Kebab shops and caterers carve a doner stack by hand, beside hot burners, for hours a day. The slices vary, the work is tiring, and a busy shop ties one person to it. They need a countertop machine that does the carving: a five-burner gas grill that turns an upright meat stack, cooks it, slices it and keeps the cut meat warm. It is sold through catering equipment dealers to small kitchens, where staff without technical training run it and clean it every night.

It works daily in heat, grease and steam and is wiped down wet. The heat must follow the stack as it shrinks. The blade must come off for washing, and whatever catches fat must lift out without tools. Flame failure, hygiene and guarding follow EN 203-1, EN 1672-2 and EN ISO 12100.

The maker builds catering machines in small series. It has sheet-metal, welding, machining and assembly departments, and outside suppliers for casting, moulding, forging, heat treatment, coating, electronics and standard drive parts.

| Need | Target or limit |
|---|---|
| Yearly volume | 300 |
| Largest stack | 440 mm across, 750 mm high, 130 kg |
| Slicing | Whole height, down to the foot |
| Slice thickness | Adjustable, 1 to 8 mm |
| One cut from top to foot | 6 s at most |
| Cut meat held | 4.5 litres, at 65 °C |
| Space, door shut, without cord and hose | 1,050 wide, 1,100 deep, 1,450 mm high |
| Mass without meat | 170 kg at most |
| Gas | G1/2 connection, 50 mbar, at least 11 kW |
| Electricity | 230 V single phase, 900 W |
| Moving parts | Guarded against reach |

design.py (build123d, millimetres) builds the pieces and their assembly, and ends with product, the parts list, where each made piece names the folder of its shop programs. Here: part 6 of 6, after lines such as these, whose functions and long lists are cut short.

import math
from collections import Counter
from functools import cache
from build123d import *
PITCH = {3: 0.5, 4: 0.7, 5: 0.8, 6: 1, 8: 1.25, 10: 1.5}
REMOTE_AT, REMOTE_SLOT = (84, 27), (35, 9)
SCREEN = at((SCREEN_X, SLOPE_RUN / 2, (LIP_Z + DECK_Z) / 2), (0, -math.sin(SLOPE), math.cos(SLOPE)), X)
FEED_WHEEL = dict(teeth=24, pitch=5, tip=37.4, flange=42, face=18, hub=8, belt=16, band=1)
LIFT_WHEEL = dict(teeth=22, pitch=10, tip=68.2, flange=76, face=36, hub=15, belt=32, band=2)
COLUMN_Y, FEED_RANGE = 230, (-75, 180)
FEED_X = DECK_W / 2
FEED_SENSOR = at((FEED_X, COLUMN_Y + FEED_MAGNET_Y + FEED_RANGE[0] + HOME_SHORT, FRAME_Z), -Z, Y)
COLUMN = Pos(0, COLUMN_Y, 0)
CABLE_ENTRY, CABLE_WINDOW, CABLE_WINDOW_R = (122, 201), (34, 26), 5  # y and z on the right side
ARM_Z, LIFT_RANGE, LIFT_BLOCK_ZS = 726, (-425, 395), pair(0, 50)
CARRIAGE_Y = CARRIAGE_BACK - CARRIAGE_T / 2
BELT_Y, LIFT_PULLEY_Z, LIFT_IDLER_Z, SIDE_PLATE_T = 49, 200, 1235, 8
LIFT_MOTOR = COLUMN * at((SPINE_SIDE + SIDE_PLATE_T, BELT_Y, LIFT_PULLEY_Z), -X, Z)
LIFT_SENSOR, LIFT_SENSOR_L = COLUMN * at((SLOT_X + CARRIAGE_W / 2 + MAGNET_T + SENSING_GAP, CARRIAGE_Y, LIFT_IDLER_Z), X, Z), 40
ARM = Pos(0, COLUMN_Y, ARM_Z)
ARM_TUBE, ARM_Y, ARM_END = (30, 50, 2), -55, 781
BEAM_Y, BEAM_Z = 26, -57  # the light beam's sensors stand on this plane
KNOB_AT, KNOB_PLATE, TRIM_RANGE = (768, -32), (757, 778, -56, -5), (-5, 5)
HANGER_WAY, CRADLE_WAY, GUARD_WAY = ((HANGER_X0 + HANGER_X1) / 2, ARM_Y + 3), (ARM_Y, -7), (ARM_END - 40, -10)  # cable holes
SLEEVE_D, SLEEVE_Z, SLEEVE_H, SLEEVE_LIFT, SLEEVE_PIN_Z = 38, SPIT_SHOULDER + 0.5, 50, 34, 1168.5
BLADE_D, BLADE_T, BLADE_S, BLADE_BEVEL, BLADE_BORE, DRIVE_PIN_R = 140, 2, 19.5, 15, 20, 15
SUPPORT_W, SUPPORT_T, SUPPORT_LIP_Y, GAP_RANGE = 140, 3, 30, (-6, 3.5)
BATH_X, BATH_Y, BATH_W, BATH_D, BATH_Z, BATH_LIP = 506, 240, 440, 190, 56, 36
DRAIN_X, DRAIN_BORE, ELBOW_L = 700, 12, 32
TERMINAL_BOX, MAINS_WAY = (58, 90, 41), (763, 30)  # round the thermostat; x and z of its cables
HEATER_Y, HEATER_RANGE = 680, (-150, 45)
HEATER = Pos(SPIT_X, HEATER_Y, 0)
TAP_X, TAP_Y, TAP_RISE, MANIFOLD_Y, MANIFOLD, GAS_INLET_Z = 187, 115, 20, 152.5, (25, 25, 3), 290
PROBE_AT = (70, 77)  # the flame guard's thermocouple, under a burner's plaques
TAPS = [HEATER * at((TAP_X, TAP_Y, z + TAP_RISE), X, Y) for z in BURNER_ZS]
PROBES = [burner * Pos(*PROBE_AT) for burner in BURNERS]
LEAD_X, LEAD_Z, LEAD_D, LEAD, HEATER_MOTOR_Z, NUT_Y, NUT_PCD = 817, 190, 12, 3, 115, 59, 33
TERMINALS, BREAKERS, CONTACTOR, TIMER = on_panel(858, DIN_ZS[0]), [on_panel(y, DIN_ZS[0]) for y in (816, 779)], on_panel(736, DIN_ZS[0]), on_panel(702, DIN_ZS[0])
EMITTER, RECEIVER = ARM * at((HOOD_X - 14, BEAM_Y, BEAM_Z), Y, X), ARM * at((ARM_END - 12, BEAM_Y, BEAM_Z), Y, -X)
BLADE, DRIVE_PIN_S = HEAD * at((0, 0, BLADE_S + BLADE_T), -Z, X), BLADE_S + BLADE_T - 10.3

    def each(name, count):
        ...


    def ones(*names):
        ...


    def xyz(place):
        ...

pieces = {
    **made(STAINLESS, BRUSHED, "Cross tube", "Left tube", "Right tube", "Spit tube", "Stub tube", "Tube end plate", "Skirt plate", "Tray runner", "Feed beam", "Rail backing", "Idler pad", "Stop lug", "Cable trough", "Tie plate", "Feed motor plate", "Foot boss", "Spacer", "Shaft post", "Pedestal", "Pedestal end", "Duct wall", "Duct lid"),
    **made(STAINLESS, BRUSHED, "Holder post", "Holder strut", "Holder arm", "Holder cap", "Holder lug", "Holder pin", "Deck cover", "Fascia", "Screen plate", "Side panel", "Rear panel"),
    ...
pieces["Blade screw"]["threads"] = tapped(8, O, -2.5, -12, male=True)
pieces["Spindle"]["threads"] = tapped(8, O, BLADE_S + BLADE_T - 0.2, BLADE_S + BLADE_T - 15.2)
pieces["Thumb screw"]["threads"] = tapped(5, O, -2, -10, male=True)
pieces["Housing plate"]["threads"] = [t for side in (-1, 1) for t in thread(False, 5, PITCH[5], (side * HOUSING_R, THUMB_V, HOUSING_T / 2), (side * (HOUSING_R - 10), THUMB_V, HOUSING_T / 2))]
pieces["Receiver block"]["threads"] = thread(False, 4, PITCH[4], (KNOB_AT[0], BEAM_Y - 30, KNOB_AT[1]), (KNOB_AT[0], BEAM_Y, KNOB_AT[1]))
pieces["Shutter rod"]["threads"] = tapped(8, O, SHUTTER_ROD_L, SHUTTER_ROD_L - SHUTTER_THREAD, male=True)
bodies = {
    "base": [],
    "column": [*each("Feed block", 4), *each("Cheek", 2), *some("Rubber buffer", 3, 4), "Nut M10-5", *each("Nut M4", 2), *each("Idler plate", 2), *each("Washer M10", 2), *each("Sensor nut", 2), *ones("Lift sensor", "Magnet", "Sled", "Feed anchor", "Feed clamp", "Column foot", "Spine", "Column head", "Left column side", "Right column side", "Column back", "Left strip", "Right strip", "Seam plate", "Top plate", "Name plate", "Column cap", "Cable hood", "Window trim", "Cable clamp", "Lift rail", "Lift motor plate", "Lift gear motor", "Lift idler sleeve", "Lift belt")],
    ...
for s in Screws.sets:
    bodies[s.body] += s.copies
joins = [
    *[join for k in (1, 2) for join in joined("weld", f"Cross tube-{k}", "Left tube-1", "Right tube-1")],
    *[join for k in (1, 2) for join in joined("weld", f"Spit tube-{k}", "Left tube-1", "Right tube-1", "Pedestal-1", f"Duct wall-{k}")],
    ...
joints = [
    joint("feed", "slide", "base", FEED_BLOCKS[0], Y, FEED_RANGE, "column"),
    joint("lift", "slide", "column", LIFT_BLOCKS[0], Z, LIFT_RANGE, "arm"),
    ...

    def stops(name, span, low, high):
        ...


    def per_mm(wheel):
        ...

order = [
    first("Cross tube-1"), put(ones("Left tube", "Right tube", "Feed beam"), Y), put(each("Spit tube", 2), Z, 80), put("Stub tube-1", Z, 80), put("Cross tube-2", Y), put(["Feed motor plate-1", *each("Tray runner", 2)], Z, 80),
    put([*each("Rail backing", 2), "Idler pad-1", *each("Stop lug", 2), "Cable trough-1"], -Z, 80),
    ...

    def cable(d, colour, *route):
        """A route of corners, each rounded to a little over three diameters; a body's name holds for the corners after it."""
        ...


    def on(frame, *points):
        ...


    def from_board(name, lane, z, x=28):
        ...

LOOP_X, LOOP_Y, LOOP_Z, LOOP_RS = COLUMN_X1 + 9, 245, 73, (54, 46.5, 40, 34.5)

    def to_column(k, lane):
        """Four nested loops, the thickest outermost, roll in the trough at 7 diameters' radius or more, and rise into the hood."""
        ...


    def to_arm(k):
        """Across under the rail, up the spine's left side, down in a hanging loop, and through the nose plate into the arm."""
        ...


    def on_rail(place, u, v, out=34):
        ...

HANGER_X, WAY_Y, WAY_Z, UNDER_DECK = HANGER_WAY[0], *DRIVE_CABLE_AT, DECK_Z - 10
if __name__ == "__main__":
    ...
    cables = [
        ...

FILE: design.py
        cable(4, "grey", *from_board("feed home", 760, UNDER_DECK, 76), (FEED_X, 680, UNDER_DECK), (FEED_X, FEED_SENSOR.position.Y, UNDER_DECK), FEED_SENSOR),
        cable(5, "grey", *from_board("panel", 760, UNDER_DECK, 66), (66, 96, UNDER_DECK), (66, 96, 62), SCREEN * Pos(-22, -8, -30)),
        cable(3, "grey", *from_board("remote", 760, UNDER_DECK, 57), (57, 96, UNDER_DECK), (57, 96, REMOTE_AT[1]), (REMOTE_AT[0] - 10, 12, REMOTE_AT[1])),
        cable(4, "grey", *from_board("brake", 779, LOOP_Z - LOOP_RS[3]), *to_column(3, 779), *on(COLUMN, (168, 113, CABLE_ENTRY[1]), (168, 126, 300), (162, 126, 375)), LIFT_MOTOR * Pos(175, 55, -39)),
        cable(3, "grey", "column", LIFT_MOTOR * Pos(151, 64, -22), *on(COLUMN, (144, 122, 420), (168, CARRIAGE_Y, 1100), (168, CARRIAGE_Y, LIFT_IDLER_Z)), LIFT_SENSOR * Pos(0, 0, LIFT_SENSOR_L)),
        cable(5.5, "black", *from_board("blade", 764, LOOP_Z - LOOP_RS[1]), *to_column(1, 764), *to_arm(0), *on(ARM, (440, ARM_Y, -5), (495, ARM_Y, -7), (512, ARM_Y, 2.5))),
        cable(4, "grey", *from_board("beam", 771, LOOP_Z - LOOP_RS[2]), *to_column(2, 771), *to_arm(1), *on(ARM, (HANGER_X - 2, ARM_Y + 3, -3), (HANGER_X - 2, ARM_Y + 3, BEAM_Z), (HANGER_X - 2, BEAM_Y + 6, BEAM_Z)), EMITTER * Pos(-10, 0, 6)),
        cable(3, "grey", "arm", EMITTER * Pos(-10, 0, 6), *on(ARM, (HANGER_X + 2.5, BEAM_Y + 6, BEAM_Z + 8), (HANGER_X + 2.5, ARM_Y + 3, BEAM_Z + 8), (HANGER_X + 2.5, ARM_Y + 3, -10.5), (GUARD_WAY[0], ARM_Y, GUARD_WAY[1]), (GUARD_WAY[0], BEAM_Y + 6, GUARD_WAY[1])), "receiver", RECEIVER * Pos(7, 16, 6)),
        cable(7, "black", on_rail(BREAKERS[1], 0, -42), on_rail(BREAKERS[1], 0, -75), (28, 804, 200), (28, 804, MAINS_WAY[1]), (MAINS_WAY[0], 804, MAINS_WAY[1]), (MAINS_WAY[0], BATH_Y + 21, MAINS_WAY[1])),
        cable(5, "white", (MAINS_WAY[0] - 2, BATH_Y - 21, MAINS_WAY[1]), (MAINS_WAY[0] - 2, BATH_Y - 64, MAINS_WAY[1]), (680, BATH_Y - 50, MAINS_WAY[1]), (660, BATH_Y - 45, BATH_Z - 2)),
        # Not wires: the thermostat's capillary, whose bulb under the bath isn't drawn, simplified; and the lead from each tap to its flame probe
        cable(2, "copper", (MAINS_WAY[0] + 3, BATH_Y - 21, MAINS_WAY[1]), (MAINS_WAY[0] + 3, BATH_Y - 72, MAINS_WAY[1] - 4), (DRAIN_X, BATH_Y - 72, MAINS_WAY[1] - 6), (DRAIN_X, BATH_Y, MAINS_WAY[1] - 6), (DRAIN_X, BATH_Y, BATH_Z)),
        *[cable(2, "copper", "heater", tap * Pos(0, -24, 0), tap * Pos(0, -TAP_RISE - PROBE_AT[1], 0), probe * Pos(0, 0, 50), probe * Pos(0, 0, 16)) for tap, probe in zip(TAPS, PROBES)],
    ]

    product = {
        "name": "Doner slicing robot", "yearly": 300,
        "pieces": pieces, "bodies": bodies, "joins": joins, "joints": joints, "order": order, "cables": cables,
        "stops": [*stops("feed", FEED_RANGE, ["Sled-1", "Rubber buffer-1"], ["Sled-1", "Rubber buffer-2"]),
                  *stops("lift", LIFT_RANGE, ["Carriage-1", "Rubber buffer-3"], ["Carriage-1", "Rubber buffer-4"]),
                  *stops("heater", HEATER_RANGE, ["Bush block-1", "Rubber ring-1"], ["Bush block-2", "Rubber ring-3"]),
                  *stops("gap", GAP_RANGE, *[ones("Support", "Guide screw")] * 2), *stops("trim", TRIM_RANGE, *[ones("Shoulder screw", "Guard")] * 2),
                  *stops("sleeve.slide", (0, SLEEVE_LIFT), *[ones("Catch pin", "Holder pin")] * 2)],
        "couples": [{"follows": "feed pulley", "drive": "feed", "ratio": per_mm(FEED_WHEEL), "between": ones("Feed pulley", "Feed clamp"), "belt": "Feed belt-1"},
                    {"follows": "feed idler", "drive": "feed pulley", "between": ones("Feed idler", "Feed pulley"), "belt": "Feed belt-1"},
                    {"follows": "lift pulley", "drive": "lift", "ratio": -per_mm(LIFT_WHEEL), "between": ones("Lift pulley", "Lift clamp"), "belt": "Lift belt-1"},
                    {"follows": "lift idler", "drive": "lift pulley", "between": ones("Lift idler", "Lift pulley"), "belt": "Lift belt-1"},
                    {"follows": "lead screw", "drive": "heater", "ratio": -360 / LEAD, "between": ones("Lead screw", "Lead nut"), "unit": True},
                    {"follows": "heater rotor", "drive": "lead screw", "between": ones("Motor pulley", "Screw pulley"), "belt": "Heater belt-1"},
                    {"follows": "trim", "drive": "trim screw", "ratio": -PITCH[4] / 360, "between": ones("Receiver block", "Trim screw")}],
        # Motor torque, times gearing and its efficiency, over the pulley's radius or the screw's lead; the feed is held to what its belt's teeth bear, the blade to its current limit.
        "drives": [{"joint": "feed", "by": ones("Feed gear motor", "Feed output shaft"), "rated": 300, "peak": 450, "speed": 100},
                   {"joint": "lift", "by": ones("Lift gear motor", "Lift output shaft"), "rated": 350, "peak": 600, "speed": 200, "brake": True},
                   {"joint": "blade", "by": ones("Blade motor", "Blade motor shaft"), "rated": 0.32, "peak": 0.55, "speed": 18000},
                   {"joint": "spit", "by": ones("Spit gear motor", "Spit gear output"), "rated": 30, "peak": 45, "speed": 18},
                   {"joint": "heater", "by": ones("Heater motor", "Heater motor shaft"), "rated": 400, "peak": 880, "speed": 15}],
        "tools": [{"on": "Blade-1", "at": xyz(BLADE * Pos(0, BLADE_D / 2, 0)), "payload_kg": 0}],
        "carries": [{"on": ["Meat plate-1"], "newtons": 1300}],
        "show": [{"move": {"heater": -40, "spit": 120}, "seconds": 1}, {"move": {"heater": 0, "lift": 290, "feed": -20, "spit": 180}, "seconds": 1.2}, {"move": {"feed": 0, "blade": 720}, "seconds": 0.6},
                 {"move": {"lift": -422, "blade": 4320}, "seconds": 2.6, "steady": True}, {"move": {"feed": -60, "blade": 5040}, "seconds": 0.6}, {"move": {"lift": 0, "spit": 200}, "seconds": 1}],
        "spec": {"grams": 133000, "volts": 230, "watts": 900, "hot": {"Heating mat-1": 120, **{burner: 300 for burner in each("Burner", 5)}, **{mesh: 700 for mesh in each("Burner mesh", 5)}, **{plaque: 850 for plaque in each("Plaque", 10)}},
                 "flows": [{"of": "gas", "bar": 0.05, "in": xyz(HEATER * Pos(TAP_X, MANIFOLD_Y + 60, GAS_INLET_Z)), "out": xyz(TAPS[0] * Pos(0, 0, -30)), "open": {"tap 1": 90}, "shut": {"tap 1": 0}, "bore": 1}],
                 "mates": [["Gas inlet-1", "G1/2"]]},  # for a flexible gas hose, as the heater slides
    }
